We keep flying specialists to labs and workshops for an hour's talk. I want a telepresence robot to go in their place: a wheeled base with a mast, driven by a distant person over the site's 802.11 wireless network. That person has to see and hear the room, be seen and heard, and point at things ahead of the robot and to its left. Keep the lens between 1.4 and 1.8 m up. The view must turn at least 90 degrees to each side, and 45 degrees down when facing ahead, so the driver can see the floor. The driver's picture should be at least 180 mm wide.

It works indoors, in the dry. With everything tucked in, it must pass a 500 mm gap. I want 1 m/s on the level, 1:12 ramps, 5 kg of tools on the base, and 10 mm door sills with nothing on board. It must notice obstacles all round, stop if it touches one, and stop within 1 m when someone hits its stop button. Run it on 24 V, like our chargers, at 140 W, for two hours. The batteries must come out with the robot standing on its wheels. Two people lift it into a van, so 35 kg at most. The camera must also fit our 1/4-20 tripods, and the mast our test stand, which has a female G1 pipe thread.

We'll build five a year. Aim for $8,000 each in parts and shop work, with next to nothing spent on tooling. We have a general prototype shop with welding, machining, woodwork and sheet metal, and the usual outside suppliers for castings, mouldings, printed parts, gears, extrusions, circuit boards and finishing.

The designer's answer:

**Keeping a tall, thin robot upright**

I plan on 29 kg, or 284 N. I estimate the centre of mass at 248 mm up and 53 mm behind the axle. Both are to be tested.

1. **Two driven wheels and a trailing caster.** This turns on the spot. A two-wheeled balancer would fall when the stop button cuts its motors, and a steered axle needs room to turn. Braking lifts the caster at 284 × 53/248, so at least 60 N. With 5 kg centred 86 mm ahead of the axle, that drops to about 40 N. The controller therefore holds braking to 36 N.

2. **Two skids under the nose.** These acetal bars are screwed to the floor beside the lower battery's way, and reach 135 mm ahead of the axle, 16 mm up. They land after about 7 degrees of tipping. On the level the centre of mass is then still behind the axle, by 34 mm empty and 11 mm with the 5 kg, so the robot falls back. The chin's knee alone, 84 mm ahead, would land after 12 degrees, and the loaded robot would stay on it. The foot of a 1:12 ramp takes 11 mm of the skids' 16, a sill 10. Their 65 g take only about 0.2 N off the braking that lifts the caster.

3. **Lead batteries, low down.** Two 12 V, 18 Ah blocks give 432 Wh. Lithium would be lighter, but it costs more and this base needs ballast. One block lies on the floor between the gear cases, the other on a shelf above the caster. The lower slides out at the nose, the upper at the tail.

**Driving through a 500 mm gap**

4. **Motors that pass each other.** Each is 123 mm long, so end to end they need 246 mm. Only 194 mm lies between the gear cases. I turn the second drive module half round, and the motors pass with 22 mm between them.

5. **48:1 in two steps.** A 16:1 gearhead is followed by 18 and 54 teeth of module 1.5.
   - Rated: 0.067 N m × 48 × 0.76 = 2.4 N m a wheel. A loaded 1:12 ramp needs 28 N × 0.1 m / 2 = 1.4 N m.
   - Peak, forward only: 4.9 N m. A 10 mm sill needs at most 216 N × 44 mm / 2 = 4.7 N m, and 4.0 N m once the reaction has moved weight to the caster, which then takes 284 × 97/266 = 104 N. Sills are taken at 0.3 m/s at most.
   - At rest, a loaded wheel puts 142 N × 33.5 mm on the 12 mm axle at its outer bearing, which is 28 MPa.

6. **A sixteen-sided drum.** Each facet holds one sonar, 22.5 degrees from the next. Eight would leave 45 degrees between them. A safety edge runs round the drum, and another round the tail. The drum's edge makes the base 406 mm wide.

**A mast from plumbing**

7. **ABS pipe and fittings, 48.3 mm outside.** Elbows and tees come ready-made and cheap, which serves the price. Steel pipe of this size would add 3.8 kg at a mean height of 967 mm. The centre of mass would rise to about 330 mm, and the caster would lift at 46 N. The cost is sway: 10 N at the camera moves it about 19 mm (FL³/3EI, with L 1,182 mm and E 2,200 MPa).

8. **A flange with a G1 thread at the foot.** Four M6 bolts go through the lid into a 6 mm plate on four pillars, so the mast lifts off whole. A 40-pole connector parts its leads there.

**Seeing, being seen and pointing**

9. **A 10.4 inch panel, leaning back 8 degrees.** Its lit width is 10.4 × 25.4 × 0.8 = 211 mm.

10. **A pan-tilt head on a neck leaning 22.5 degrees forward.** A fixed camera would make the robot turn for every look, and its tail sweeps a circle of about 0.6 m. The lean adds to the 30 degrees of downward tilt. The zoom block and wide lens are bought.
    - Tilt: the lens and zoom block need about 0.05 N m, against 0.08 rated.
    - Pan: the lean leaves about 0.02 N m of that, against 0.055 rated.

11. **A laser on a two-servo arm.** An on-screen marker wouldn't show people in the room what is meant. The laser and its nose weigh 18.5 g at 0.21 m, so the swing needs about 0.04 N m. The lift needs up to about 0.08 N m, with the rod swung to the rear. Each servo is rated at 0.18 N m. The rod's tail can reach the screen, so the controller limits the swing at low lifts. The printed shoulder that carries the arm also has an open side socket.

**Stopping and wiring**

12. **A latch that only the start button sets.** The stop button drops it. Relays then cut the wheels' supply, the camera's motors, the servos and the laser, and put each wheel motor across 27 ohm. The computer stays on. A pressed bumper cuts the wheels' supply and brakes them; the controller can override it for one second, to back away.

13. **Leads inside.** The mast's leads run up the pipe. The camera head's leads pass under the pan gear in a covered duct, then up through the pan bearing.

**How five a year are made**

- Body, drum, deck and brackets: laser-cut sheet, bent where needed. 2 mm serves for the shells, 4 mm for the floor and tail frame.
- Gear cases and covers: milled, and reamed for their dowels in pairs on an arbor, to line up the bearings.
- Axles, hubs, wheels, flange and adapter: turned. Gears: hobbed.
- Camera shells, shoulder and sonar holders: nylon powder printing. A mould for each shape can't pay at this volume.
- Tyres: the exception, pressed in a simple two-part mould.
- Mast pipes: sawn.
- Nose skids: milled from acetal bar.
- Bought: motors, servos, steppers, bearings, caster, batteries, sonars, computer, radio, converters, panel, speaker, microphone, switches and pipe fittings.

**Order of assembly**

1. Build both drive modules on the bench, and grease the gears before closing them.
2. Screw posts, skids and drives to the floor, then add the tail frame with its caster, the straps and the battery stop.
3. Fit the loaded middle plate, bumper, sonar drum and deck.
4. Fit side plates and wheels, then batteries and clamp, then tail and nose.
5. Cement the mast upward from its flange, feeding the tested loom through. Add pointer, screen and camera.
6. Plug the mast in and bolt it down.

For service, tail and nose come off under the bumper with the mast in place.

**Check against the brief**

- Network, sound and picture: an 802.11 bridge, a speaker and a microphone are fitted. Speech both ways over workshop noise is to be tested. Picture width met, 211 mm.
- Lens height: met, 1.57 to 1.70 m at every angle.
- View: met, 100 degrees each way and 52 down ahead.
- Pointing ahead and left: met, but the swing narrows as the arm drops, to 10 degrees left when it points straight down.
- 500 mm gap: met, 424 mm with the pointer straight ahead.
- Speed: met, 95 rpm on 200 mm wheels is 1 m/s, and the motors give 4,900/48 = 102 rpm.
- Ramp and sill: met on torque, the sill forwards only, as the peak isn't allowed in reverse; to be tested.
- 5 kg on the base: carried, but at the lid's front it leaves only about 4 N between the braking limit and caster lift. A stop-button stop starts at about 44 N, so the caster may lift briefly; moving the load behind the mast, as below, prevents that on the level.
- Obstacles: partly met. Sonars see all round from 0.15 m, at one height only. The bumpers cut the drive, but they lie 188 to 233 mm up, and a lower or higher obstacle can touch the robot unnoticed, so stopping on touch is missed there. Safety edges near the floor, and touch switches for the mast and all it carries, must join the bumpers' circuit; the low edges still have to clear sills and ramps. After a touch at 1 m/s the robot runs on for the 0.77 m below, so the sonars must slow it first, and more sensors are needed for the low and high obstacles that these miss.
- Stop within 1 m: on the level, 34 kg / 44 N s/m gives 0.77 m, with the gears' friction counted but not the rotors' inertia, which counts 48² times and has to be added; to be tested. Missed on a ramp: there is no holding brake, and the loaded robot can creep at up to 28 / 44 = 0.6 m/s, less what rolling friction takes. Each motor needs a spring-applied brake that closes when its supply is cut. The ramp alone takes 28 of the 40 N that lift the loaded caster, so the brakes' torque and timing, the 27 ohm and the speed allowed on ramps have to be worked out together, to stop within 1 m and tip no further than the skids.
- 24 V and 140 W: two 50 W motors and about 40 W of electronics take all of it in steady running, and the added motor brakes draw current to stay open. The controller must cap the motors' draw to make room for them, also on sills, where their torque peaks. The total is to be measured.
- Two hours: 432 Wh / 140 W is 3.1 h nominal. Lead gives less at this rate; to be tested.
- Battery change on its wheels: met, one at a time: with the upper out, the centre of mass is about 19 mm behind the axle. With both out, the centre of mass is only about 8 mm behind the axle.
- 35 kg: estimated at 29 kg; to be weighed.
- 1/4-20 and G1: met. For the test stand the mast is unscrewed from its flange, which means breaking the threadlocker.
- $8,000: not costed. Parts, shop hours and the tyre mould have to be priced before release. Pipe fittings, lead batteries and printed shells serve it.
- Known weak spot: about 11 N from behind at screen height starts to tip the robot. The skids catch it, and a steady push of about 32 N takes it over them; over the chin's knee alone, 18 N would do. Facing down a ramp with 5 kg on the lid's front, or with the upper battery or both out, it can stay on the skids until someone sets it back. The load's place must therefore move behind the mast, with the radio's lead rerouted clear of it, and battery changes need a prop under the skids. What push it must withstand is to be asked of the buyer. The skids' reach, the 36 N braking limit and pushes from every side are to be tested. The motor brakes and the added sensing are still missing from the model below, and both hold up its release.

design.py (build123d, millimetres) builds the pieces and their assembly, and ends with product, the parts list, where each made piece names the folder of its shop programs. Its other words: bodies: what moves as one, the first standing still; joins: how the copies of a body hold; joints: a tree, each at 0 in the pose drawn; after: joints that move first; couples: gears, screws, belts and cables; rolls: how it runs on the floor; cables: drawn only; order: each copy with the way it comes from, and how far; show: about six seconds of the product at work; along: threaded on before the wire is fixed; carries: the load of its use; yearly: how many are made in a year; spec: the ratings, loads, sizes and flows of such a product; drives: what moves each axis; tools: tool points with their payload; tolerances: datums, sizes and fits that matter, by piece. Part 1 of 4:

FILE: design.py
"""2: a telepresence robot with a pipe mast on a two-wheeled sonar base. Its front is -y, its left +x."""

import functools
import math

from build123d import *


ADD, CUT, KEEP = Mode.ADD, Mode.SUBTRACT, Mode.INTERSECT
UP, DOWN, LEFT, RIGHT, FRONT, REAR = (0, 0, 1), (0, 0, -1), (1, 0, 0), (-1, 0, 0), (0, -1, 0), (0, 1, 0)
SIDES = (1, -1)


def sin(degrees):
    return math.sin(math.radians(degrees))


def cos(degrees):
    return math.cos(math.radians(degrees))


def tan(degrees):
    return math.tan(math.radians(degrees))


def polar(r, degrees):
    return r * cos(degrees), r * sin(degrees)


def corners(dx, dy, x=0, y=0):
    """Four places, dx by dy apart, about (x, y)."""
    return [(x + i * dx / 2, y + j * dy / 2) for j in SIDES for i in SIDES]


def both_sides(half):
    """An outline from its +x half."""
    return [*half, *((-x, y) for x, y in reversed(half))]


# ---- Shop sizes
M2, M3, M4, M5, M6 = 2, 3, 4, 5, 6
CLEAR = {1.6: 1.8, 2: 2.4, 2.2: 2.5, 2.5: 2.9, 3: 3.4, 4: 4.5, 5: 5.5, 6: 6.6}  # clearance holes, by screw size
PILOT = {2.2: 1.7, 2.9: 2.3}  # holes for tapping screws in plastic
PITCH = {1.6: 0.35, 2: 0.4, 2.5: 0.45, 3: 0.5, 4: 0.7, 5: 0.8, 6: 1}
SHEET, SHEET_R = 2, 2  # shells and brackets, and their inside bend radius
PLATE, PLATE_R = 4, 5  # floor, tail frame and battery bars
DECK_T = 3
CLINCH_HOLE, STANDOFF_HOLE, STUD_HOLE, DOWEL = 5.4, 4.2, 3, 4
COUNTERSINK_M5, PLUG_HOLE = 11.2, 10  # ISO 10642; lets a two-pole plug through
PANEL_HOLE = {3: 3.1, 6: 6.2, 8: 8.2, 12: 12.2, 16: 16.2, 22: 22.2}  # by the neck of the lamp, switch or socket

# ---- Lower body
FLOOR_Z = 18
FLOOR_TOP = FLOOR_Z + PLATE
BODY_X, BODY_NOSE, BODY_REAR = 136, -166, 135
NOSE_X, CHEEK_ANGLE = 67, 30
COVER_X = BODY_X + SHEET  # nose and tail lap over the side plates
CHEEK_Y = BODY_NOSE + (COVER_X - NOSE_X) * tan(CHEEK_ANGLE)
RAMP_Y, RAMP_ANGLE = -88, 33  # the underside rises toward the nose
FLOOR_FRONT, CHIN_KNEE, CHIN_LAP, CHIN_X, CHIN_TOP, CHIN_TOP_X = -82, -84, -70, 96, 84, 63
CHEEK_LOW, NOSE_LOW = 44, 68
SKID_X, SKID_W, SKID_H, SKID_LOW, SKID_REAR, SKID_TIP, SKID_SCREW_Y = 106, 16, 14, 16, -44, -140, (-74, -56)  # between the chin and the posts
MID_Z = 226
MID_TOP = MID_Z + DECK_T
POST, POST_L, END_THREAD = 16, MID_Z - FLOOR_TOP, 12
POST_X, POST_FRONT, POST_REAR = BODY_X - SHEET - POST / 2, -71, 126
POSTS = [(side * POST_X, y) for y in (POST_FRONT, POST_REAR) for side in SIDES]
POST_SCREW_Z = (40, 177, 204)
POST_BAR_Z = (54, 84, 124)  # tapped from front to rear, for the tail frame and the battery bars
THUMB_SCREW_Z, NOSE_SCREW_Z = POST_SCREW_Z[:2], POST_SCREW_Z[1:]  # all clear of the wheels
SHELL_TOP, SIDE_FRONT, NOSE_LAP, NOSE_EAR = MID_Z - 2, -86, -78, (-62, 167)  # the ear's y and z
AXLE_HOLE = 34
CHARGE_AT, START_AT, STOP_AT = (0, 187), (-13, 160), (13, 160)  # across the right cheek, and height
LAMPS_AT = [(-12, 143), (2, 143)]
EARTH_AT = (24, 62)  # on the left cheek

# ---- Tail, caster and batteries
TAIL_LAP, TAIL_KNEE, TAIL_END, TAIL_X = 116, 152, 268, 108
TAIL_TOP, TAIL_LOW, TAIL_LEAD_Z = 204, 50, 197
TAIL_SCREWS = [(side * 60, 85) for side in SIDES]  # x and height
INNER_X, FRAME_RISER, SHELF_Z, FRAME_LIP = BODY_X - SHEET - 0.5, POST_REAR + POST / 2, 100, 76
FRAME_SCREW_Z, FRAME_HOLE, CLAMP_Z, STOP_Z = POST_BAR_Z[:2], 5.8, POST_BAR_Z[0], POST_BAR_Z[2]
CASTER_Y, CASTER_D, CASTER_TRAIL, CASTER_PLATE = 200, 75, 22, 2.5
CASTER_HOLES = corners(46, 46)
BATTERY, BAY_X = (181, 167, 76), 93  # 12 V 18 Ah block, lying on its side; each size may be 2 off
# Both lie as far back as they can, against the tail frame and the tail shell. The lower slides out at the nose, the upper at the tail
BATTERIES_AT = [(0, FRAME_RISER - BATTERY[1] / 2, FLOOR_TOP), (0, TAIL_END - SHEET - BATTERY[1] / 2, SHELF_Z + PLATE)]
STRAP_Y, STRAP_W, STRAP_SCREW_X = (76, 165), 24, 110
PAD, PAD_T, PAD_SQUEEZE, PAD_X = (36, 22), 12, 3, 60  # foam takes up the batteries' scatter in all three directions
PAD_FITTED, CLAMP_Y = PAD_T - PAD_SQUEEZE, POST_FRONT - POST / 2
CLAMP_DEPTH, STOP_DEPTH = FRAME_RISER - BATTERY[1] - PAD_FITTED - CLAMP_Y, FRAME_RISER - BATTERIES_AT[1][1] + BATTERY[1] / 2 + PAD_FITTED + PLATE

# ---- Drive module: z runs outward along the axle from the middle of the robot, y up
WHEEL_D, TREAD, TREAD_Z, TYRE_T = 200, 25, 148, 6
AXLE_Z = WHEEL_D / 2
DRIVE_MODULE, PINION_TEETH, GEAR_TEETH, DRIVE_BACKLASH = 1.5, 18, 54, 0.1
GEARHEAD_RATIO = 16
MOTOR_AT = polar(DRIVE_MODULE * (PINION_TEETH + GEAR_TEETH) / 2, 125)
MOTOR_HOLES = [polar(17.5, 80 + 90 * k) for k in range(4)]
MOTOR_PILOT, MOTOR_L, MOTOR_SHAFT, PINION_BORE = 25, 123, 7.98, 8
CASE_Z, CASE_T, CASE_FLOOR, COVER_T = 97, 26, 10, 10
COVER_Z = CASE_Z + CASE_T
CASE_FOOT = FLOOR_TOP - AXLE_Z
CASE_SCREWS = [(28, -66), (-28, -66), (30, 45), (-51, 15)]
CASE_DOWELS = [(14, -60), (-14, -60)]
FOOT_SCREWS = [(x, CASE_T / 2) for x in (-20, 20)]  # along the foot, and across it
GEAR_ROOM, PINION_ROOM, BEARING_LIP, LEAD_IN, END_FLOAT = 44, 23, 22, 0.5, 0.2
MOTOR_SEAT = (7.5, 4.5)  # counterbores of the motor's screws
BEARING_6001 = (12, 28, 8)
GEAR_SEAT, GEAR_W, GEAR_BOSS, PINION_W, SHOULDER_D = 14, 12, 2, 14, 17  # shoulders touch the inner rings only
GEAR_Z = CASE_Z + CASE_FLOOR + GEAR_BOSS
AXLE_START, AXLE_END, HUB_SEAT = CASE_Z + CASE_FLOOR - 8, 175.5, 11.97
GEAR_KEY, HUB_KEY = (5, 10, 115, 3), (4, 12, 150, 2.5)  # DIN 6885: width, length, middle, depth in the shaft
HUB_Z, HUB_FACE, HUB_END, HUB_D, HUB_PILOT = COVER_Z + 8, 167, 176, 50, 20
WHEEL_FACE, WHEEL_SEAT, WHEEL_COUNTERBORE = 178, 172, 9.5
WHEEL_SCREWS = [polar(18, 60 + 120 * k) for k in range(3)]

# ---- Sonar drum and deck
FACETS, DRUM_R, DRUM_TOP = 16, 190, 348  # DRUM_R is to the flats
FACET_ANGLE = 360 / FACETS
SHELL_FACETS = range(-3, 5)  # one half; facet 0 looks ahead
SONAR_Z, SONAR_D, SONAR_WINDOW, SONAR_T = 262, 43, 38, 6  # 600 series electrostatic transducer
SONAR_SCREWS = [(-19.5, 19.5), (19.5, -19.5)]
TAB_W, TOP_SCREW_R, FOOT_SCREW_R, FOOT_TAB_HOLE = 30, 177, 173, 4  # tabs inside the drum
MID_R, BUMPER_IN, BUMPER_T, BUMPER_H, BUMPER_Z = 197, 193, 10, 18, 215
RING_TOP = DRUM_TOP + SHEET
DECK_Z = RING_TOP + DECK_T
LID_FRONT, RING_OPENING = -120, 166
LID_CORNERS = [(side * 141, -107) for side in SIDES]  # screwed to the ring
PILLAR_D, BACKING_T = 12, 6
PILLARS = [(side * 85, y) for y in (-82, 105) for side in SIDES]
PILLAR_L = RING_TOP - BACKING_T - MID_TOP
LOOM_HOLES, LOOM_D = [(side * 100, -108) for side in SIDES], 30
TOGGLES = [(-150, y) for y in (-8, -30, -51)]
FUSE_AT, DECK_LAMP_AT, STUB_AT, GROMMET_AT = (-150, 19), (-150, 42), (158, -6), (-14, 154)
GROMMET_D, MAST_HOLE, SWITCH_PLATE = 10, 28, (24, 1)
RADIO_AT, RADIO_TURN, RADIO = (107, -7), 12, (66, 100, 22)
FAN_AT, FAN_HOLES = (65, -146), corners(32, 32)  # 40 mm fan
VENT_D, VENT_PITCH = 3.8, 6
DSUBS, DSUB_PITCH, DSUB_HOLE = [(-8, -150), (12, -150)], 25, (11.6, 20.7)  # IEC 60807-3 shell size E, rear-mounted, with room for the coat
JACK_D, JACK_PITCH, JACK_SLOT = 2.845, 0.635, 3.3  # 4-40 UNC jack posts
KEYBOARD_AT, NETWORK_AT, AUDIO_AT = (-28, -150), (33, -158), (32, -135)

# ---- Boards: middle, size and the places of their plugs
BOARD_T, BOARD_LIFT, BOARD_EDGE = 1.6, 7, 5
COMPUTER_AT, COMPUTER = (0, -25), (146, 102)  # 3.5 inch single-board computer
SONAR_BOARD_AT, SONAR_BOARD = (0, 85), (140, 100)
MAST_BOARD_AT, MAST_BOARD = (120, 12), (56, 128)
MOTION_BOARD_AT, MOTION_BOARD = (0, -108), (150, 96)
DISK_AT, DISK_HOLES = (-116, 15), corners(61.7, 76.6)  # SFF-8201
CONVERTERS, CONVERTER_PITCH = [(side * 45, 50) for side in SIDES], 66
RANGER_AT, RANGER = (0, -122), (56, 46)
MOTION_PLUGS = {"battery": (-66, -24), "charge": (-66, -9), "stop": (-68, 6), "start": (-68, 17), "main switch": (-66, 29), "power lamp": (-55, 41),
                "battery lamp": (-44, 41), "motor switch": (-33, 41),
                "left motor": (-46, -39), "left encoder": (-28, -41), "bumper": (-6, -41), "tail bumper": (6, -41), "right encoder": (28, -41),
                "right motor": (46, -39),
                "12 V": (66, -24), "5 V": (66, -10), "computer": (68, 26), "mast stop": (-20, 41)}
SONAR_PLUGS = {"computer": (0, -43), "ranger": (-30, -44), "transducer": (30, -44)} | {k: (63, 10 * k - 35) if k < 8 else (-63, 115 - 10 * k)
    for k in range(FACETS)}
MAST_PLUGS = {"supply": (-22, -48), "switch": (-22, -38), "stop": (-22, -28), "computer": (-22, 6), "microphone": (-22, 42), "speaker": (22, 42),
              "camera": (22, -44), "inverter": (22, -30), "lift": (22, -17), "swing": (22, -5), "laser": (22, 6)}

# ---- Mast: 1 1/2 inch schedule 40 pipe
PIPE_D, PIPE_WALL, SOCKET_D, HUB_OD, SOCKET_L = 48.3, 3.7, 48.4, 56, 20
PIPE_BORE, EPOXY_SOCKET_D = PIPE_D - 2 * PIPE_WALL, 48.6
FLANGE_D, FLANGE_T, FLANGE_H, MAST_BORE = 102, 8, 19, 25
FLANGE_BOLTS = [polar(40, 45 + 90 * k) for k in range(4)]
G1_D, G1_PITCH, G1_L = 33.25, 2.309, 17  # ISO 228 G1
CONNECTOR_NECK, CONNECTOR_RING, CONNECTOR_FLANGE, CONNECTOR_DEPTH, MAST_PLUG_L = 22, 20, 2, 22, 40  # at the mast's foot
ADAPTER_Z, ADAPTER_H, DEEP_SOCKET = DECK_Z + FLANGE_H, 82, 24
LONG_PIPE, COUPLING_L = 335, 58
LOWER_PIPE_Z = ADAPTER_Z + ADAPTER_H - DEEP_SOCKET
BANDED_Z = LOWER_PIPE_Z + LONG_PIPE - DEEP_SOCKET
UPPER_PIPE_Z = BANDED_Z + COUPLING_L - DEEP_SOCKET
PLAIN_SOCKET = 26
PLAIN_Z = UPPER_PIPE_Z + LONG_PIPE - PLAIN_SOCKET
SPEAKER_TEE_Z, SPEAKER_TEE_H, SPEAKER_RISE, SPEAKER_REACH = PLAIN_Z + COUPLING_L, 81, 61, 50
SHOULDER_TEE_Z, SHOULDER_TEE_H, SHOULDER_RISE, SHOULDER_REACH = SPEAKER_TEE_Z + SPEAKER_TEE_H, 86, 63, 64
SHORT_PIPE = PLAIN_SOCKET + SOCKET_L
HEAD_PIPE_Z, HEAD_PIPE = SHOULDER_TEE_Z + SHOULDER_TEE_H, 195
ELBOW_Z, ELBOW_RISE, NECK_LEAN, NECK_SPIGOT = HEAD_PIPE_Z + HEAD_PIPE - SOCKET_L, 38, 22.5, 24
SCREEN_BOLT_Z, DISPLAY_LEAD_Z, DISPLAY_LEAD_D, INVERTER_LEAD_Z = (1360, 1420), 1395, 12, 1190
SPACER_D, SPACER_WALL, SPACER_HOLE = 8, 1, 8.1  # tubes across the pipe take the pull of those bolts

# ---- Screen: x to the robot's left, y up, z toward the viewer, from the middle of the lit area
SCREEN_AT, SCREEN_LEAN = (0, -51, 1406), 8
SCREEN_X, SCREEN_Y, WINDOW = (-127, 117), (-94, 87), (213, 160)
BEZEL_T, PANEL_T, BEZEL_DEPTH, BEZEL_CORNER = 1, 7, 7.5, 3
SCREEN_BACK_Z = -BEZEL_T - PANEL_T - SHEET
SCREEN_SCREWS = [(x, y) for x in (-120, 111) for y in (-87, 80)]
BRACKET_Y, BRACKET_DEPTH, BRACKET_STUDS = (-52, 34), 57, corners(24, 60, 0, -9)
CONTROLLER_AT, CONTROLLER, CONTROLLER_STUDS = (76, -45), (80, 50, 14), [(0, 30), (0, -30)]
INVERTER_Y, INVERTER_Z, INVERTER = 54, 1212, (18, 14, 160)
BACKLIGHT_AT = (-90, -20)

SHOULDER_Z = SHOULDER_TEE_Z + SHOULDER_RISE
SOCKET_X, SOCKET_ANGLE, SOCKET_REACH, CAP_X, SERVO_X = 104, 60, 56, 140, 172
SERVO_BODY, SERVO_DEPTH, SERVO_EAR, SERVO_HOLES = (40, 20), 27, 2.5, corners(48, 10, 10, 0)  # standard hobby servo
HORN_D, HORN_Z, ANGLE_SCREWS, ROD_SCREWS = 34, 16, [(9, 0), (-9, 0)], [(14, 0), (-14, 0)]
SWING_X, SWING_Y, SWING_SEAT, ROD_LIFT = 15.5, 22, 14, 20  # the second servo from the first horn; the rod's middle over the second horn
ANGLE_LEG, ANGLE_T, ANGLE_Y = 30, 3, (SWING_Y - 39, SWING_Y + 19)
FORK_X, FORK_Y, FORK_R = SWING_X - 10.4, (SWING_Y - 30.4, SWING_Y + 10.4), 2
ROD_D, ROD_WALL, ROD_TAIL, ROD_AHEAD, ROD_LEAD_D = 14, 1, 118, 180, 6
SHOULDER_LEAD_X, SHOULDER_LEAD_Y, SHOULDER_LEAD_D = 150, 17, 12  # a hole each side of the first servo, wide enough for a three-pole plug
SERVO_BOOT = (3.5, 3.6, -22)  # where its lead leaves the end face: length, width, height
NOSE_L, NOSE_R, NOSE_SPIGOT, LASER_D, LASER_OUT = 52, 5.5, 14, 8, 11
LASER_L, LASER_R, LASER_SCREW_Z, LASER_SCREW_L = 44, LASER_D / 2 - 0.03, (12, 32), 3  # two set screws under the nose grip it
SWING_POSE, SWING_START = 27, -10  # from straight ahead, toward the left
# From each lift upward, the controller swings the pointer so far: the rod then stays clear of the screen, its controller, its lead and the shoulder.
SWING_LIMITS = {-90: 10, -60: 75, -45: 85, 0: 95, 15: 100, 30: 110, 45: 170}

# ---- Camera: z up from the platform, lens toward -y
PLATFORM_D, PLATFORM_H, PLATFORM_WEB, PLATFORM_TOP, NECK_HOLE_Z = 104, 41, 6, 52, -21.5
TRIPOD_AT, TRIPOD_D, TRIPOD_PITCH, CAMERA_PIN_AT, CAMERA_PIN_HOLE = (-24, 27), 6.35, 1.27, (0, -30), 3.2  # 1/4-20 UNC tripod screw and its locating pin
TRIPOD_SEAT = (11, 5.5)  # counterbore beside the socket, and the platform left over it
CAMERA_R, CAMERA_REAR, CAMERA_TOP, CAMERA_HUMP, CAMERA_WALL = 50, 62, 17.5, 34.5, 2
CAMERA_SCREWS = [(side * 43, y) for y in (36, 55) for side in SIDES]
CAMERA_BOARD_AT, CAMERA_BOARD, CAMERA_SOCKETS = (-26, 54), (22, 10, 26), (-5.5, 5.5)
REAR_SOCKETS_W, REAR_SOCKET_Z, REAR_SOCKET, CAMERA_PLUG, CAMERA_LEAD_D = 13, (11, 23.5), (8, 6), (11, 20), 3.5  # video and control
DUCT_ANGLE, DUCT_L, DUCT_W, DUCT_DEPTH, DUCT_COVER, DUCT_COVER_T = 118, 52, 6, 2.5, (9, 48), 0.5  # takes the head's leads under the pan gear
FINE_MODULE, FINE_PINION, IDLER_TEETH, PAN_TEETH, FINE_W = 0.6, 17, 43, 154, 3.5
FINE_BACKLASH, MESH_HOLE = 0.05, 2.9  # each stepper shifts on its screws to set its mesh
PAN_MOTOR_Y, PAN_MOTOR_Z, PAN_GEAR_Z = FINE_MODULE * (FINE_PINION + PAN_TEETH) / 2, 11.6, 5.5
PAN_GEAR_SCREWS = [polar(8, 45 + 90 * k) for k in range(4)]
BEARING_6805 = (25, 37, 7)
PAN_BEARING_Z = CAMERA_TOP - BEARING_6805[2]
SLEEVE_D, SLEEVE_BORE, SLEEVE_LIP, SLEEVE_FLANGE = 40, BEARING_6805[1] + 0.03, 1.2, 43
HOME_HOLE, PAN_HOME, PAN_HOME_Z, TILT_HOME = 3, polar(36, 30), 12.5, (9, -3)
PAN_LIMIT, TILT_LIMITS, OVERRUN = 100, (-30, 90), 5  # each home sensor sees a slot on one side of zero, so it tells the way home
STOP_GROOVE, STOP_GROOVE_Z, STOP_LUG = (25, 31), 15, 5  # a lug of the yoke meets the groove's ends just past the pan's limits; its half angle
STEPPER_HOLES, STEPPER_PLATE_HOLES, STEPPER_SHAFT = [(4.5, 0), (-4.5, 0)], [(11, 0), (-11, 0)], 6.4
STEPPER_D, STEPPER_L, STEPPER_SHAFT_D, STEPPER_FLAT = 15, 20, 3, 1  # the flat of its shaft lies so far off the axis
TURNTABLE_R, TURNTABLE_Z, TILT_MOTOR_Z = 41, 18, 27.4
IDLER_Z = TILT_MOTOR_Z + FINE_MODULE * (FINE_PINION + IDLER_TEETH) / 2
TILT_Z = IDLER_Z + FINE_MODULE * IDLER_TEETH
ARM_IN, ARM_FLOOR, ARM_OUT, ARM_W, FINE_GEAR_X = 26, 28.5, 35.5, 31, 31.5
ARM_SCREWS = [(side * 11.8, (IDLER_Z + TILT_Z) / 2) for side in SIDES]
TRUNNION_D, TRUNNION_IN, TRUNNION_FLAT, TRUNNION_SEAT = 7.96, 18.6, 3, 8.26
TRUNNION_SCREW_X, TRUNNION_SCREW_Z = 21.4, (5.5, 8.5)  # left and right, under the hood
GEAR_PLATE_W, GEAR_PLATE_T, GEAR_PLATE_X, TILT_BORE, IDLER_PIN = 13.6, 3, 28.3, 8, 3
HEAD_X, EAVE_Z, HEAD_WALL = 25.6, 17, 2
HEAD_ROWS = [(32, 36, 26, -8), (20, 40, 30, -21), (0, 41, 31.5, -25), (-20, 41, 30, -25), (-34, 40, 27, -24), (-44, 38, 24, -22)]  # y, half width, crown, belly
HEAD_FACE_R = 75
ZOOM_SCREWS, ZOOM_LUG_Z, HOOD_SCREWS = [(side * 21.5, -22) for side in SIDES], 11, [(side * 12, 12) for side in SIDES]
FILTER_D, FILTER_PITCH, ZOOM_FRONT, ZOOM_REAR = 37, 0.75, -38, 19  # M37 x 0.75 filter thread
GLASS_R, GLASS_Z = 19, (16, 22, 23.7)  # in the wide lens: back, rim and crown
PAN_POSE, TILT_POSE = 14, 22


# ---- Features, for use inside BuildPart
def facing(point, way, across=None):
    """A place whose z runs along way."""
    return Location(Plane(point, x_dir=across, z_dir=way))


def block(x, y, z, mode=ADD):
    with Locations((sum(x) / 2, sum(y) / 2, sum(z) / 2)):
        Box(abs(x[1] - x[0]), abs(y[1] - y[0]), abs(z[1] - z[0]), mode=mode)


def rod(d, start, way, length, mode=ADD):
    with Locations(facing(start, way)):
        Cylinder(d / 2, length, align=(Align.CENTER, Align.CENTER, Align.MIN), mode=mode)


def holes(d, places, z0=-1, z1=30, mode=CUT):
    """Upright holes, or bosses, from z0 to z1."""
    with Locations(*[(x, y, (z0 + z1) / 2) for x, y in places]):
        Cylinder(d / 2, abs(z1 - z0), mode=mode)


def prism(points, z0, z1, radius=0, mode=ADD, plane=Plane.XY):
    """An outline, extruded from z0 to z1 off the plane."""
    with BuildSketch(plane.offset(z0)) as outline:
        with BuildLine():
            Polyline(*points, close=True)
        make_face()
        if radius:
            fillet(outline.vertices(), radius)
    extrude(outline.sketch, z1 - z0, dir=plane.z_dir, mode=mode)


def slab(size, z0, z1, radius, centre=(0, 0), mode=ADD, plane=Plane.XY):
    """A rectangle with round corners, extruded."""
    with BuildSketch(plane.offset(z0)) as outline:
        with Locations(centre):
            RectangleRounded(*size, radius)
    extrude(outline.sketch, z1 - z0, dir=plane.z_dir, mode=mode)


def turned(points, mode=ADD):
    """A half section of (radius, z) or (radius, z, corner radius), revolved about z."""
    with BuildSketch(Plane.XZ) as half:
        with BuildLine():
            Polyline(*[p[:2] for p in points], close=True)
        make_face()
        for r, z, radius in (p for p in points if len(p) == 3):
            fillet(half.vertices().sort_by_distance((r, z, 0))[0], radius)
    revolve(half.sketch, Axis.Z, mode=mode)


def folded(points, thickness, radius, z0, z1, plane=Plane.XY):
    """Bent sheet along a middle line, with that inside radius, from z0 to z1 off the plane."""
    with BuildSketch(plane.offset(z0)) as section:
        with BuildLine():
            FilletPolyline(*points, radius=radius + thickness / 2)
        trace(line_width=thickness)
    extrude(section.sketch, z1 - z0, dir=plane.z_dir)


def sector(r0, r1, z0, z1, middle, half, mode=ADD):
    """Part of a ring about z, half degrees to each side of middle."""
    with BuildSketch(Plane.XZ.rotated((0, 0, middle - half))) as section:
        with Locations(((r0 + r1) / 2, (z0 + z1) / 2)):
            Rectangle(r1 - r0, z1 - z0)
    revolve(section.sketch, Axis.Z, 2 * half, mode=mode)


def arc_slot(start, angle, width, depth, plane=Plane.XY):
    """A round-ended slot from start, through that angle about the plane's origin."""
    with BuildSketch(plane) as outline:
        SlotArc(Edge.make_three_point_arc(*(Vector(*start).rotate(Axis.Z, angle * f) for f in (0, 0.5, 1))), width)
    extrude(outline.sketch, depth, dir=plane.z_dir, mode=CUT)


def wall(a, b):
    """The upright plane of a wall from a to b, seen from outside: x along it, y up, z outward."""
    along = (Vector(*b) - Vector(*a)).normalized()
    return Plane((*a, 0), x_dir=along, z_dir=(along.Y, -along.X, 0))


def drum_outline(to_flats):
    return [polar(to_flats / cos(FACET_ANGLE / 2), FACET_ANGLE * (k + 0.5)) for k in range(FACETS)]


def on_facet(k, r):
    return polar(r, FACET_ANGLE * k - 90)


def facet(k, r=DRUM_R, z=0):
    """The plane of facet k: x along it, y up, z outward."""
    return Plane((*on_facet(k, r), z), x_dir=(*polar(1, FACET_ANGLE * k), 0), z_dir=(*on_facet(k, 1), 0))


def spur(module, teeth, backlash, z0, z1):
    """Involute teeth of 20 degrees, the first on +x."""
    pitch = module * teeth / 2
    base, tip, root = pitch * cos(20), pitch + module, pitch - 1.25 * module

    def half_tooth(r):
        roll = math.acos(min(base / r, 1))
        return math.degrees((math.pi * module / 2 - backlash) / (2 * pitch) + tan(20) - math.radians(20) - math.tan(roll) + roll)

    start = max(base, root + 0.3 * module)
    radii = [start + (tip - start) * f for f in (0, 0.15, 0.4, 0.7, 1)]
    foot = half_tooth(start) + math.degrees(0.2 * module / root)
    step, edges = 360 / teeth, []
    for middle in (k * step for k in range(teeth)):
        for side in SIDES:
            flank = [Vector(*polar(r, middle + side * half_tooth(r))) for r in radii]
            edges += [Edge.make_spline(flank), Edge.make_line(flank[0], polar(root, middle + side * foot))]
        edges.append(Edge.make_three_point_arc(*(polar(tip, middle + f * half_tooth(tip)) for f in (-1, 0, 1))))
        edges.append(Edge.make_three_point_arc(*(polar(root, middle + a) for a in (foot, step / 2, step - foot))))
    extrude(Pos(0, 0, z0) * Face(Wire(edges)), z1 - z0, dir=UP)


def board_holes(size, centre=(0, 0)):
    return corners(size[0] - 2 * BOARD_EDGE, size[1] - 2 * BOARD_EDGE, *centre)


def shifted(places, centre):
    return [(x + centre[0], y + centre[1]) for x, y in places]


# ---- Lower body
RIGHT_CHEEK = wall((-COVER_X, CHEEK_Y), (-NOSE_X, BODY_NOSE))
LEFT_CHEEK = wall((NOSE_X, BODY_NOSE), (COVER_X, CHEEK_Y))
CHEEK_L = (COVER_X - NOSE_X) / cos(CHEEK_ANGLE)
FOOT_HOLES = [(side * (CASE_Z + across), along) for side in SIDES for along, across in FOOT_SCREWS]
SKID_HOLES = [(side * SKID_X, y) for side in SIDES for y in SKID_SCREW_Y]


def on_cheek(cheek, place, depth=0):
    return cheek.location * Pos(CHEEK_L / 2 + place[0], place[1], -depth)


def make_floor():
    with BuildPart() as floor:
        slab((2 * INNER_X, FRAME_RISER - FLOOR_FRONT), 0, PLATE, 2, (0, (FRAME_RISER + FLOOR_FRONT) / 2))
        holes(CLEAR[5], POSTS + FOOT_HOLES + SKID_HOLES)
        holes(M4, [(side * STRAP_SCREW_X, STRAP_Y[0]) for side in SIDES])
    return floor.part


def make_nose_skid():
    """Catches the robot when it tips forward; y and z are as on the robot."""
    top = FLOOR_TOP + SKID_H
    with BuildPart() as skid:
        prism([(SKID_REAR, FLOOR_TOP), (SKID_REAR, top), (SKID_TIP, top), (SKID_TIP, SKID_LOW), (SKID_TIP + 18, SKID_LOW),
               (SKID_TIP + 28, FLOOR_TOP)], -SKID_W / 2, SKID_W / 2, 5, plane=Plane.YZ)
        holes(M5, [(0, y) for y in SKID_SCREW_Y], FLOOR_TOP, FLOOR_TOP + END_THREAD)
    return skid.part


def make_chin():
    """The rising underside of the nose, with y and z as on the robot. Its knee laps under the floor, and it comes off between the skids."""
    low, front = FLOOR_Z - SHEET / 2, BODY_NOSE + 1.5 * SHEET
    ramp = Plane((0, CHIN_KNEE, low), x_dir=LEFT, z_dir=(0, sin(RAMP_ANGLE), cos(RAMP_ANGLE)))
    cheek = [(CHIN_TOP_X, front - 20), (CHIN_TOP_X, front + 5), (CHIN_TOP_X + 10, front + 5), (COVER_X, CHEEK_Y + 4.5), (COVER_X, front - 20)]

    with BuildPart() as chin:
        folded([(CHIN_LAP, low), (CHIN_KNEE, low), (front, low + (CHIN_KNEE - front) * tan(RAMP_ANGLE)), (front, CHIN_TOP)], SHEET, SHEET_R, -CHIN_X,
               CHIN_X, Plane.YZ)
        for side in SIDES:  # it follows the cheeks
            prism([(side * x, (y - CHIN_KNEE) / cos(RAMP_ANGLE)) for x, y in cheek], -SHEET, 20, mode=CUT, plane=ramp)
    return chin.part


def make_post():
    with BuildPart() as post:
        block((-POST / 2, POST / 2), (-POST / 2, POST / 2), (0, POST_L))
        holes(M5, [(0, 0)], 0, END_THREAD)
        holes(M5, [(0, 0)], POST_L - END_THREAD, POST_L)
        for z in POST_SCREW_Z:
            rod(M4, (-POST, 0, z - FLOOR_TOP), LEFT, 2 * POST, CUT)
        for z in POST_BAR_Z:
            rod(M5, (0, -POST, z - FLOOR_TOP), REAR, 2 * POST, CUT)
    return post.part


def make_side_plate():
    """x runs to the rear and y up, both as on the robot."""
    with BuildPart() as plate:
        slab((BODY_REAR - SIDE_FRONT, SHELL_TOP - FLOOR_Z), 0, SHEET, 2, ((BODY_REAR + SIDE_FRONT) / 2, (SHELL_TOP + FLOOR_Z) / 2))
        holes(AXLE_HOLE, [(0, AXLE_Z)])
        holes(CLEAR[4], [(POST_FRONT, z) for z in POST_SCREW_Z] + [(POST_REAR, z) for z in THUMB_SCREW_Z])
    return plate.part


def make_nose_cover():
    """Ears, cheeks and nose in one strip, with z as on the robot. It comes off with the chin to reach the lower battery, the motion board and the link's fuse."""
    x, y = COVER_X - SHEET / 2, BODY_NOSE + SHEET / 2
    nose = NOSE_X - SHEET / 2 * tan(CHEEK_ANGLE / 2)
    with BuildPart() as shell:
        folded(both_sides([(x, NOSE_EAR[0]), (x, y + (x - nose) * tan(CHEEK_ANGLE)), (nose, y)]), SHEET, SHEET_R, FLOOR_Z, SHELL_TOP)
        prism([(NOSE_LAP, 0), (NOSE_LAP, NOSE_EAR[1]), (0, NOSE_EAR[1]), (0, 0)], -COVER_X - 1, COVER_X + 1, 4, CUT, Plane.YZ)
        prism([(RAMP_Y, 0), (RAMP_Y, FLOOR_Z), (CHEEK_Y + 5, CHEEK_LOW), (BODY_NOSE - 1, CHEEK_LOW), (BODY_NOSE - 1, 0)], -COVER_X - 1, COVER_X + 1,
              mode=CUT, plane=Plane.YZ)
        block((-NOSE_X, NOSE_X), (BODY_NOSE - 1, BODY_NOSE + 5), (0, NOSE_LOW), CUT)
        rise = [(-2, CHEEK_LOW - 1), (-2, NOSE_LOW), (5, NOSE_LOW), (CHEEK_L - 5, CHEEK_LOW), (CHEEK_L - 5, CHEEK_LOW - 1)]
        prism(rise, -5, 1, mode=CUT, plane=LEFT_CHEEK)
        prism([(CHEEK_L - u, z) for u, z in rise], -5, 1, mode=CUT, plane=RIGHT_CHEEK)
        for z in NOSE_SCREW_Z:
            rod(CLEAR[4], (-COVER_X, POST_FRONT, z), LEFT, 2 * COVER_X, CUT)
        for neck_d, places in ((16, [CHARGE_AT]), (12, [START_AT, STOP_AT]), (3, LAMPS_AT)):
            with Locations(*[on_cheek(RIGHT_CHEEK, place) for place in places]):
                Cylinder(PANEL_HOLE[neck_d] / 2, 3 * SHEET, mode=CUT)
        with Locations(on_cheek(LEFT_CHEEK, EARTH_AT)):
            Cylinder(CLEAR[4] / 2, 3 * SHEET, mode=CUT)
    return shell.part


def make_tail_frame():
    """Riser, shelf and lip in one strip, with z as on the robot. It is screwed to the rear posts from behind."""
    riser, high, end = FRAME_RISER + PLATE / 2, SHELF_Z + PLATE / 2, TAIL_END - SHEET - PLATE / 2
    with BuildPart() as frame:
        folded([(riser, FLOOR_TOP), (riser, high), (end, high), (end, FRAME_LIP)], PLATE, PLATE_R, -INNER_X, INNER_X, Plane.YZ)
        for side in SIDES:  # the shelf narrows with the tail
            taper = [(INNER_X + 1, TAIL_KNEE - 3), (TAIL_X - 8, TAIL_END - 18), (TAIL_X - 8, TAIL_END), (INNER_X + 1, TAIL_END)]
            prism([(side * x, y) for x, y in taper], FRAME_LIP - 1, high + PLATE, mode=CUT)
            for z in FRAME_SCREW_Z:
                rod(FRAME_HOLE, (side * POST_X, FRAME_RISER, z), REAR, PLATE, CUT)
        holes(M4, [(side * STRAP_SCREW_X, STRAP_Y[1]) for side in SIDES], SHELF_Z - 1, high + PLATE)
        with Locations(*[(x, y + CASTER_Y, SHELF_Z + PLATE) for x, y in CASTER_HOLES]):  # flush under the battery
            CounterSinkHole(CLEAR[5] / 2, COUNTERSINK_M5 / 2, PLATE + 1, 90)
        for x, z in TAIL_SCREWS:
            rod(M4, (x, TAIL_END, z), FRONT, 10, CUT)
    return frame.part


def tail_outline(off, front):
    """The +x half of the tail's plan, off outside its shell, from y = front."""
    lean = math.degrees(math.atan2(COVER_X - TAIL_X, TAIL_END - TAIL_KNEE))
    x = COVER_X + off
    return [(x, front), (x, TAIL_KNEE + off * tan(lean / 2)), (TAIL_X + off * tan(45 - lean / 2), TAIL_END + off)]


def make_tail_shell():
    half = tail_outline(-SHEET / 2, TAIL_LAP)
    run = math.dist(half[1], half[2])
    rise = [(5, FLOOR_Z - 1), (5, FLOOR_Z), (run - 6, TAIL_LOW), (run + 3, TAIL_LOW), (run + 3, FLOOR_Z - 1)]
    with BuildPart() as shell:
        folded(both_sides(half), SHEET, SHEET_R, FLOOR_Z, TAIL_TOP)
        block((-TAIL_X - 4, TAIL_X + 4), (TAIL_END - 6, TAIL_END + 1), (0, TAIL_LOW), CUT)
        prism(rise, -4, 3, mode=CUT, plane=wall(half[1], half[2]))
        prism([(run - u, z) for u, z in rise], -4, 3, mode=CUT, plane=wall(*both_sides(half)[3:5]))
        for z in THUMB_SCREW_Z:
            rod(CLEAR[4], (-BODY_X - 5, POST_REAR, z), LEFT, 2 * BODY_X + 10, CUT)
        for x, z in TAIL_SCREWS:
            rod(CLEAR[4], (x, TAIL_END + 1, z), FRONT, 5, CUT)
        rod(PLUG_HOLE, (0, TAIL_END + 1, TAIL_LEAD_Z), FRONT, 5, CUT)  # way for its bumper's lead
    return shell.part


def make_tail_lid():
    front, height = BODY_REAR + 0.5, MID_Z - TAIL_TOP - 1
    with BuildPart() as lid:
        folded([(TAIL_END, SHEET / 2), (front + SHEET / 2, SHEET / 2), (front + SHEET / 2, height)], SHEET, SHEET_R, -BODY_X - 5, BODY_X + 5,
               Plane.YZ)
        prism(both_sides(tail_outline(-SHEET / 2, TAIL_LAP)), -1, height + 1, 3, KEEP)
        slab((14, 14), front - 1, front + 3, 3, (0, -height), CUT, Plane((0, 0, 0), x_dir=LEFT, z_dir=REAR))  # way for the bumper's lead
    return lid.part


def make_battery_bar(depth):
    """A hat section across two posts, whose feet bear on y = 0 and whose crown reaches to y = depth."""
    x = BAY_X + PLATE / 2
    with BuildPart() as bar:
        folded(both_sides([(INNER_X, -PLATE / 2), (x, -PLATE / 2), (x, depth - PLATE / 2)]), PLATE, PLATE_R, -STRAP_W / 2, STRAP_W / 2)
        for side in SIDES:
            rod(CLEAR[5], (side * POST_X, 0, 0), FRONT, PLATE, CUT)
    return bar.part


def make_battery_clamp():
    return make_battery_bar(CLAMP_DEPTH)


def make_battery_stop():
    return make_battery_bar(STOP_DEPTH)


def make_battery_strap():
    """The battery lies against its right leg; the left one has a pad."""
    x, top, toe = (BATTERY[0] + SHEET) / 2, BATTERY[2] + PAD_FITTED + SHEET / 2, STRAP_SCREW_X + 8
    with BuildPart() as strap:
        folded([(toe, SHEET / 2), (x + PAD_FITTED, SHEET / 2), (x + PAD_FITTED, top), (-x, top), (-x, SHEET / 2), (-toe, SHEET / 2)], SHEET, SHEET_R,
               -STRAP_W / 2, STRAP_W / 2, Plane.XZ)
        holes(CLEAR[4], [(side * STRAP_SCREW_X, 0) for side in SIDES])
    return strap.part


def make_battery_pad():
    with BuildPart() as pad:
        slab(PAD, 0, PAD_T, 2)
    return pad.part


def make_battery():
    w, l, h = BATTERY
    with BuildPart() as battery:
        slab((w, h), -l / 2, l / 2, 3, (0, h / 2), plane=Plane.XZ)
        fillet(battery.faces().sort_by(Axis.Y)[0].edges(), 2)
        for side in SIDES:  # lugs in the corners of its top
            block((side * (w / 2 - 24), side * w), (-l, -l / 2 + 14), (h - 26, h + 1), CUT)
            block((side * (w / 2 - 18), side * (w / 2 - 6)), (-l / 2 + 1, -l / 2 + 14), (h - 14, h - 12))
    return battery.part


def make_link_fuse():
    """In-line holder, with its tab on z = 0."""
    with BuildPart() as holder:
        slab((16, 36), 0, 14, 3, (0, -27))
        slab((12, 20), 0, 2, 3, (0, -4))
        holes(CLEAR[4], [(0, 0)])
    return holder.part


def make_caster_plate():
    with BuildPart() as plate:
        slab((60, 60), -CASTER_PLATE, 0, 6)
        turned([(0, 0), (23, 0), (23, -8, 2), (5, -8), (5, -13), (0, -13)])
        holes(CLEAR[5], CASTER_HOLES, -5, 1)
    return plate.part


def make_caster_fork():
    axle = (CASTER_TRAIL, CASTER_D / 2 - SHELF_Z)
    with BuildPart() as fork:
        turned([(5.05, -8.1), (23, -8.1, 1), (23, -14), (5.05, -14)])
        for side in SIDES:
            prism([(-15, -13), (15, -13), (axle[0] + 11, axle[1] - 10), (axle[0] - 9, axle[1] - 10)], side * 13, side * 15.5, 4, plane=Plane.YZ)
        rod(8, (-17, *axle), LEFT, 34)
    return fork.part


def make_caster_wheel():
    with BuildPart() as wheel:
        r = CASTER_D / 2
        turned([(4.05, -12.8), (9, -12.8), (9, -5), (r - 9, -5), (r - 9, -12), (r, -12, 5), (r, 12, 5), (r - 9, 12), (r - 9, 5), (9, 5), (9, 12.8),
                (4.05, 12.8)])
    return wheel.part


# ---- Drive module
def case_outline():
    """Straight runs round the gears, the screws and the foot."""
    return [(-36, CASE_FOOT), (36, CASE_FOOT), (52, 0), (38, 54), (-46, 78), (-62, 58), (-61, 8)]


def bearing_seat(mouth, inward, depth):
    r = BEARING_6001[1] / 2
    turned([(0, mouth), (r + LEAD_IN, mouth), (r, mouth + inward * LEAD_IN), (r, mouth + inward * depth), (0, mouth + inward * depth)], CUT)
    holes(BEARING_LIP, [(0, 0)])


def make_gear_case():
    with BuildPart() as case:
        prism(case_outline(), 0, CASE_T, 8)
        with BuildSketch(Plane.XY.offset(CASE_FLOOR)) as room:
            Circle(GEAR_ROOM)
            with Locations(MOTOR_AT):
                Circle(PINION_ROOM)
        extrude(room.sketch, CASE_T, mode=CUT)
        bearing_seat(CASE_FLOOR, -1, BEARING_6001[2])
        holes(MOTOR_PILOT, [MOTOR_AT])
        holes(CLEAR[4], shifted(MOTOR_HOLES, MOTOR_AT) + CASE_SCREWS)
        holes(MOTOR_SEAT[0], shifted(MOTOR_HOLES, MOTOR_AT), CASE_FLOOR - MOTOR_SEAT[1])
        holes(DOWEL, CASE_DOWELS)
        for x, z in FOOT_SCREWS:
            rod(M5, (x, CASE_FOOT, z), REAR, END_THREAD, CUT)
    return case.part


def make_gear_cover():
    with BuildPart() as cover:
        prism(case_outline(), 0, COVER_T, 8)
        bearing_seat(0, 1, BEARING_6001[2] + END_FLOAT)
        holes(M4, CASE_SCREWS)
        holes(DOWEL, CASE_DOWELS)
    return cover.part


def key_place(key, shaft):
    """The floor of a keyway on the axle's +x side; x runs along the axle."""
    return Plane((shaft / 2 - key[3], 0, key[2]), x_dir=UP, z_dir=LEFT)


def axle_section():
    j, g, h = BEARING_6001[0] / 2, GEAR_SEAT / 2 - 0.01, HUB_SEAT / 2
    shoulder, collar = CASE_Z + CASE_FLOOR, GEAR_Z + GEAR_W
    return [(0, AXLE_START), (j - 0.5, AXLE_START), (j, AXLE_START + 0.5), (j, shoulder), (g - 0.3, shoulder), (g, shoulder + 0.8), (g, collar),
            (SHOULDER_D / 2, collar), (SHOULDER_D / 2, COVER_Z),
            (j, COVER_Z), (j, HUB_Z), (h, HUB_Z + 0.5), (h, AXLE_END - 0.5), (h - 0.5, AXLE_END), (0, AXLE_END)]

def make_axle():
    with BuildPart() as axle:
        turned(axle_section())
        holes(M6, [(0, 0)], AXLE_END - END_THREAD, AXLE_END)
        for key, shaft in ((GEAR_KEY, GEAR_SEAT), (HUB_KEY, BEARING_6001[0])):
            with BuildSketch(key_place(key, shaft)):
                SlotOverall(key[1], key[0])
            extrude(amount=5, mode=CUT)
    return axle.part


def make_key(key):
    with BuildPart() as piece:
        with BuildSketch():
            SlotOverall(key[1], key[0])
        extrude(amount=key[0])
    return piece.part


KEYWAYS = {PINION_BORE: (3, 5.4), BEARING_6001[0]: (4, 7.8), GEAR_SEAT: (5, 9.3)}  # DIN 6885, by bore: width, and depth from the axis


def keyed_bore(d, z0, z1):
    width, depth = KEYWAYS[d]
    turned([(0, z0), (d / 2 + 0.3, z0), (d / 2, z0 + 0.3), (d / 2, z1 - 0.3), (d / 2 + 0.3, z1), (0, z1)], CUT)
    block((0, depth), (-width / 2, width / 2), (z0, z1), CUT)


def make_wheel_gear():
    """Keyed, and shut in between the axle's collar and the inner bearing."""
    with BuildPart() as gear:
        spur(DRIVE_MODULE, GEAR_TEETH, DRIVE_BACKLASH, 0, GEAR_W)
        holes(SHOULDER_D, [(0, 0)], -GEAR_BOSS, 0, ADD)
        keyed_bore(GEAR_SEAT, -GEAR_BOSS, GEAR_W)
    return gear.part


def make_drive_pinion():
    with BuildPart() as pinion:
        spur(DRIVE_MODULE, PINION_TEETH, DRIVE_BACKLASH, 0, PINION_W)
        keyed_bore(PINION_BORE, 0, PINION_W)
    return pinion.part


def hub_section():
    """Outside only, from the bearing to the pilot's end."""
    pilot, back = HUB_PILOT / 2 - 0.02, HUB_FACE - 8
    return [(SHOULDER_D / 2, HUB_Z), (SHOULDER_D / 2, HUB_Z + 1), (10, HUB_Z + 1), (10, back), (HUB_D / 2 - 0.5, back), (HUB_D / 2, back + 0.5),
            (HUB_D / 2, HUB_FACE - 0.5), (HUB_D / 2 - 0.5, HUB_FACE),
            (pilot, HUB_FACE), (pilot, HUB_END - 0.5), (pilot - 0.5, HUB_END)]


def make_wheel_hub():
    with BuildPart() as hub:
        turned([(0, HUB_Z), *hub_section(), (0, HUB_END)])
        keyed_bore(BEARING_6001[0], HUB_Z, HUB_END)
        holes(M5, WHEEL_SCREWS, HUB_Z, HUB_END)
    return hub.part


RIM_R = WHEEL_D / 2 - TYRE_T
WHEEL_OUTSIDE = [(HUB_PILOT / 2, WHEEL_FACE), (25, WHEEL_FACE), (RIM_R, TREAD_Z + TREAD), (RIM_R, TREAD_Z + 0.5), (RIM_R - 0.5, TREAD_Z)]
WHEEL_INSIDE = [(RIM_R - 5, TREAD_Z), (RIM_R - 5, HUB_FACE, 3), (HUB_PILOT / 2 + 0.6, HUB_FACE), (HUB_PILOT / 2, HUB_FACE + 0.6)]


def make_wheel():
    with BuildPart() as wheel:
        turned(WHEEL_OUTSIDE + WHEEL_INSIDE)
        holes(CLEAR[5], WHEEL_SCREWS, TREAD_Z, WHEEL_FACE)
        holes(WHEEL_COUNTERBORE, WHEEL_SCREWS, WHEEL_SEAT, WHEEL_FACE)
    return wheel.part


def make_tyre():
    with BuildPart() as tyre:
        turned([(RIM_R, -TREAD / 2), (WHEEL_D / 2, -TREAD / 2, 4), (WHEEL_D / 2, TREAD / 2, 4), (RIM_R, TREAD / 2)])
    return tyre.part


def make_gearmotor():
    """Gearhead, motor and encoder, behind the face at z = 0."""
    with BuildPart() as motor:
        pilot = MOTOR_PILOT / 2 - 0.02
        turned([(4.05, 2), (pilot, 2), (pilot, 0), (21, 0), (21, -45), (20, -45), (20, -105), (17, -105), (17, -MOTOR_L, 2), (0, -MOTOR_L), (0, -20),
                (4.05, -20)])
        holes(M4, MOTOR_HOLES, -9, 0)
    return motor.part


def make_gearmotor_shaft():
    end = GEAR_Z + GEAR_W - CASE_Z
    with BuildPart() as shaft:
        turned([(0, -19.9), (MOTOR_SHAFT / 2, -19.9), (MOTOR_SHAFT / 2, end - 0.5), (MOTOR_SHAFT / 2 - 0.5, end), (0, end)])
        block((0, 5.2), (-1.5, 1.5), (end - 12, end - 1))
    return shaft.part


# ---- Sonar drum and deck
TOP_SCREWS = {k: on_facet(k, TOP_SCREW_R) for k in range(0, FACETS, 2)}
LID_SCREWS = [p for p in TOP_SCREWS.values() if p[1] > LID_FRONT] + LID_CORNERS
RING_SCREWS = [p for p in TOP_SCREWS.values() if p[1] < LID_FRONT]
DRUM_SCREWS = [on_facet(k, FOOT_SCREW_R) for k in range(1, FACETS, 2)]
UPPER_STANDOFFS = board_holes(COMPUTER, COMPUTER_AT) + board_holes(SONAR_BOARD, SONAR_BOARD_AT) + board_holes(MAST_BOARD,
    MAST_BOARD_AT) + board_holes(RANGER, RANGER_AT)
LOWER_STANDOFFS = board_holes(MOTION_BOARD, MOTION_BOARD_AT)
CONVERTER_SCREWS = [(x, y + side * CONVERTER_PITCH / 2) for x, y in CONVERTERS for side in SIDES]
DSUB_SCREWS = [(x, y + side * DSUB_PITCH / 2) for x, y in DSUBS for side in SIDES]


def make_middle_plate():
    with BuildPart() as plate:
        prism(drum_outline(MID_R), 0, DECK_T, 20)
        holes(CLEAR[5], POSTS + PILLARS)
        holes(M3, DRUM_SCREWS + CONVERTER_SCREWS)
        holes(CLEAR[3], shifted(DISK_HOLES, DISK_AT))
        holes(STANDOFF_HOLE, UPPER_STANDOFFS + LOWER_STANDOFFS)
        holes(LOOM_D, LOOM_HOLES)
    return plate.part


def make_sonar_shell():
    """Eight facets, with z from its foot. Even facets have a tab at the top, odd ones at the foot."""
    height, middle = DRUM_TOP - MID_TOP, DRUM_R - SHEET / 2
    half = middle * tan(FACET_ANGLE / 2)
    line = [facet(SHELL_FACETS[0], middle).from_local_coords((0.4 - half, 0, 0))]
    line += [facet(k, middle).from_local_coords((half - 0.4 * (k == SHELL_FACETS[-1]), 0, 0)) for k in SHELL_FACETS]
    with BuildPart() as shell:
        folded([(p.X, p.Y) for p in line], SHEET, SHEET_R, 0, height)
        for k in SHELL_FACETS:
            edge, inward, screw_r, hole = (0, 1, FOOT_SCREW_R, FOOT_TAB_HOLE) if k % 2 else (height, -1, TOP_SCREW_R, CLINCH_HOLE)
            radial = Plane((0, 0, 0), x_dir=facet(k).z_dir, z_dir=-facet(k).x_dir)
            bend = SHEET + SHEET_R
            for side in SIDES:  # reliefs
                slab((SHEET, 2 * bend + 4), -3, 1, 0.9, (side * (TAB_W + SHEET) / 2, edge), CUT, facet(k))
            prism([(-TAB_W / 2, edge), (TAB_W / 2, edge), (TAB_W / 2, edge + inward * bend), (-TAB_W / 2, edge + inward * bend)], -3, 1, mode=CUT,
                  plane=facet(k))
            folded([(middle, edge + inward * 8), (middle, edge + inward * SHEET / 2), (screw_r - 8, edge + inward * SHEET / 2)], SHEET, SHEET_R,
                   -TAB_W / 2, TAB_W / 2, radial)
            holes(hole, [on_facet(k, screw_r)], edge - 3, edge + 3)
            with Locations(facet(k, z=SONAR_Z - MID_TOP)):
                Cylinder(SONAR_WINDOW / 2, 3 * SHEET, mode=CUT)
                with Locations(*SONAR_SCREWS):
                    Cylinder(CLEAR[2.2] / 2, 3 * SHEET, mode=CUT)
    return shell.part


def make_sonar():
    """Its flange lies against the inside of the shell, at z = 0."""
    with BuildPart() as sonar:
        face = SONAR_WINDOW / 2 - 0.3
        turned([(0, 1.2), (face, 1.2, 0.6), (face, 0), (SONAR_D / 2, 0), (SONAR_D / 2, -SONAR_T), (9, -SONAR_T), (9, -9), (0, -9)])
    return sonar.part


def make_sonar_holder():
    with BuildPart() as holder:
        slab((48, 48), -9, 0, 4)
        turned([(0, 0), (SONAR_D / 2 + 0.6, 0), (SONAR_D / 2 + 0.2, -0.4), (SONAR_D / 2 + 0.2, -SONAR_T), (17, -SONAR_T), (17, -9), (0, -9)], CUT)
        holes(PILOT[2.2], SONAR_SCREWS, -10, 1)
    return holder.part


def make_bumper():
    with BuildPart() as bumper:
        prism(drum_outline(BUMPER_IN + BUMPER_T), 0, BUMPER_H, 30)
        fillet(bumper.edges().group_by(Axis.Z)[0] + bumper.edges().group_by(Axis.Z)[-1], 6)
        prism(drum_outline(BUMPER_IN), -1, BUMPER_H + 1, 20, CUT)
        prism(drum_outline(MID_R), MID_Z - BUMPER_Z, MID_TOP - BUMPER_Z, 20, CUT)
    return bumper.part


def make_tail_bumper():
    with BuildPart() as bumper:
        prism(both_sides(tail_outline(BUMPER_T, TAIL_LAP - 20)), 0, BUMPER_H, 15)
        fillet(bumper.edges().group_by(Axis.Z)[0] + bumper.edges().group_by(Axis.Z)[-1], 6)
        prism(both_sides(tail_outline(0, TAIL_LAP - 40)), -1, BUMPER_H + 1, SHEET + SHEET_R, CUT)
        block((-DRUM_R, DRUM_R), (0, TAIL_KNEE + 5), (-1, BUMPER_H + 1), CUT)
    return bumper.part


def make_pillar():
    with BuildPart() as pillar:
        turned(pillar_section())
        holes(M5, [(0, 0)], 0, END_THREAD)
        holes(M5, [(0, 0)], PILLAR_L - END_THREAD, PILLAR_L)
    return pillar.part


def pillar_section():
    r = PILLAR_D / 2
    return [(0, 0), (r - 0.5, 0), (r, 0.5), (r, PILLAR_L - 0.5), (r - 0.5, PILLAR_L), (0, PILLAR_L)]


def make_deck_ring():
    vent = [(-44 - VENT_PITCH * (i + row % 2 / 2), -127 - row * VENT_PITCH * sin(60)) for row in range(8) for i in range(13 - row - row // 2)]
    grille = [(0, 0)] + [polar(VENT_PITCH * ring, 60 * k / ring) for ring in (1, 2, 3)
                         for k in range(6 * ring) if ring < 3 or k not in (2, 7, 11, 16)]
    with BuildPart() as ring:
        prism(drum_outline(DRUM_R), 0, SHEET, 4)
        with BuildSketch() as opening:
            Polygon(*drum_outline(RING_OPENING), align=None)
            split(bisect_by=Plane((0, LID_FRONT + 10, 0), z_dir=REAR))
            fillet(opening.vertices(), 6)
        extrude(amount=SHEET, mode=CUT)
        holes(CLEAR[4], TOP_SCREWS.values())
        holes(CLINCH_HOLE, LID_CORNERS)
        holes(VENT_D, vent + shifted(grille, FAN_AT))
        holes(CLEAR[3], shifted(FAN_HOLES, FAN_AT))
        holes(PANEL_HOLE[12], [KEYBOARD_AT, NETWORK_AT])
        holes(PANEL_HOLE[6], [AUDIO_AT])
        for place in DSUBS:
            slab(DSUB_HOLE, -1, 3, 3.3, place, CUT)
            slab((JACK_SLOT, DSUB_PITCH + JACK_SLOT), -1, 3, 1.4, place, CUT)
    return ring.part


def make_lid():
    with BuildPart() as lid:
        with BuildSketch() as outline:
            Polygon(*drum_outline(DRUM_R + 1), align=None)
            split(bisect_by=Plane((0, LID_FRONT, 0), z_dir=REAR))
            fillet(outline.vertices(), 4)
        extrude(amount=DECK_T)
        holes(MAST_HOLE, [(0, 0)])
        holes(CLEAR[6], FLANGE_BOLTS)
        holes(CLEAR[5], PILLARS)
        holes(CLEAR[4], LID_SCREWS)
        holes(PANEL_HOLE[6], TOGGLES)
        holes(PANEL_HOLE[8], [DECK_LAMP_AT, STUB_AT])
        holes(PANEL_HOLE[12], [FUSE_AT])
        holes(GROMMET_D, [GROMMET_AT])
    return lid.part


def make_backing_plate():
    """A cross from the flange to the four pillars."""
    (x, front), (_, rear) = PILLARS[0], PILLARS[2]
    with BuildPart() as plate:
        prism([(0, -58), (x - 8, front - 18), (x + 18, front + 6), (56, 0), (x + 18, rear - 4), (x - 10, rear + 18), (0, 62),
               (10 - x, rear + 18), (-x - 18, rear - 4), (-56, 0), (-x - 18, front + 6), (8 - x, front - 18)], 0, BACKING_T, 12)
        holes(PANEL_HOLE[CONNECTOR_NECK], [(0, 0)])
        holes(M6, FLANGE_BOLTS)
        holes(CLEAR[5], PILLARS)
    return plate.part


def make_board(size):
    with BuildPart() as board:
        slab(size, 0, BOARD_T, 3)
        holes(3.2, board_holes(size))
    return board.part


def make_motion_board():
    return make_board(MOTION_BOARD)


def make_sonar_board():
    return make_board(SONAR_BOARD)


def make_mast_board():
    return make_board(MAST_BOARD)


def make_computer():
    """With its heat sink, its headers, and PC/104 cards for video capture and sound."""
    with BuildPart() as computer:
        slab(COMPUTER, 0, BOARD_T, 3)
        holes(3.2, board_holes(COMPUTER))
        block((20, 60), (-20, 20), (BOARD_T, 6))
        for k in range(7):
            block((20 + 6.3 * k, 22 + 6.3 * k), (-20, 20), (6, 24))
        block((-60, 60), (-49, -42), (BOARD_T, 11))
        block((-72, -64), (-30, 30), (BOARD_T, 11))
        block((-58, 12), (34, 44), (BOARD_T, 34))
        for z in (17, 33):
            block((-60, 14), (-36, 46), (z, z + BOARD_T))
    return computer.part


def make_ranger():
    with BuildPart() as ranger:
        add(make_board(RANGER))
        block((-8, 8), (2, 18), (BOARD_T, 15))  # transformer
        block((-16, 16), (-12, -4), (BOARD_T, 6))
    return ranger.part


def make_disk():
    with BuildPart() as disk:
        slab((70, 100), 0, 9.5, 2)
        holes(M3, DISK_HOLES, 0, 4.5)
    return disk.part


def make_converter():
    with BuildPart() as converter:
        slab((44, CONVERTER_PITCH + 10), 0, 3, 4)
        slab((44, CONVERTER_PITCH - 10), 3, 20, 3)
        holes(CLEAR[3], [(0, side * CONVERTER_PITCH / 2) for side in SIDES])
    return converter.part


def make_fan():
    with BuildPart() as fan:
        slab((40, 40), -10, 0, 3)
        turned([(10, 0), (19, 0), (19, -10), (10, -10)], CUT)
        block((-19.5, 19.5), (-1.5, 1.5), (-10, -8))
        block((-1.5, 1.5), (-19.5, 19.5), (-10, -8))
        holes(CLEAR[3], FAN_HOLES, -11, 1)
    return fan.part


def make_dsub(male):
    """Its flange lies under the panel, at z = 0."""
    with BuildPart() as port:
        slab((12.5, 31), -5, 0, 1.5)
        slab((10, 18), -14, -5, 1.5)
        slab((9.3, 17.8) if male else (7.9, 16.3), 0, 6, 2.6)
        if male:
            slab((8.4, 16.9), 0.5, 6, 2.2, mode=CUT)
        holes(JACK_D, [(0, side * DSUB_PITCH / 2) for side in SIDES], -6, 1)
    return port.part
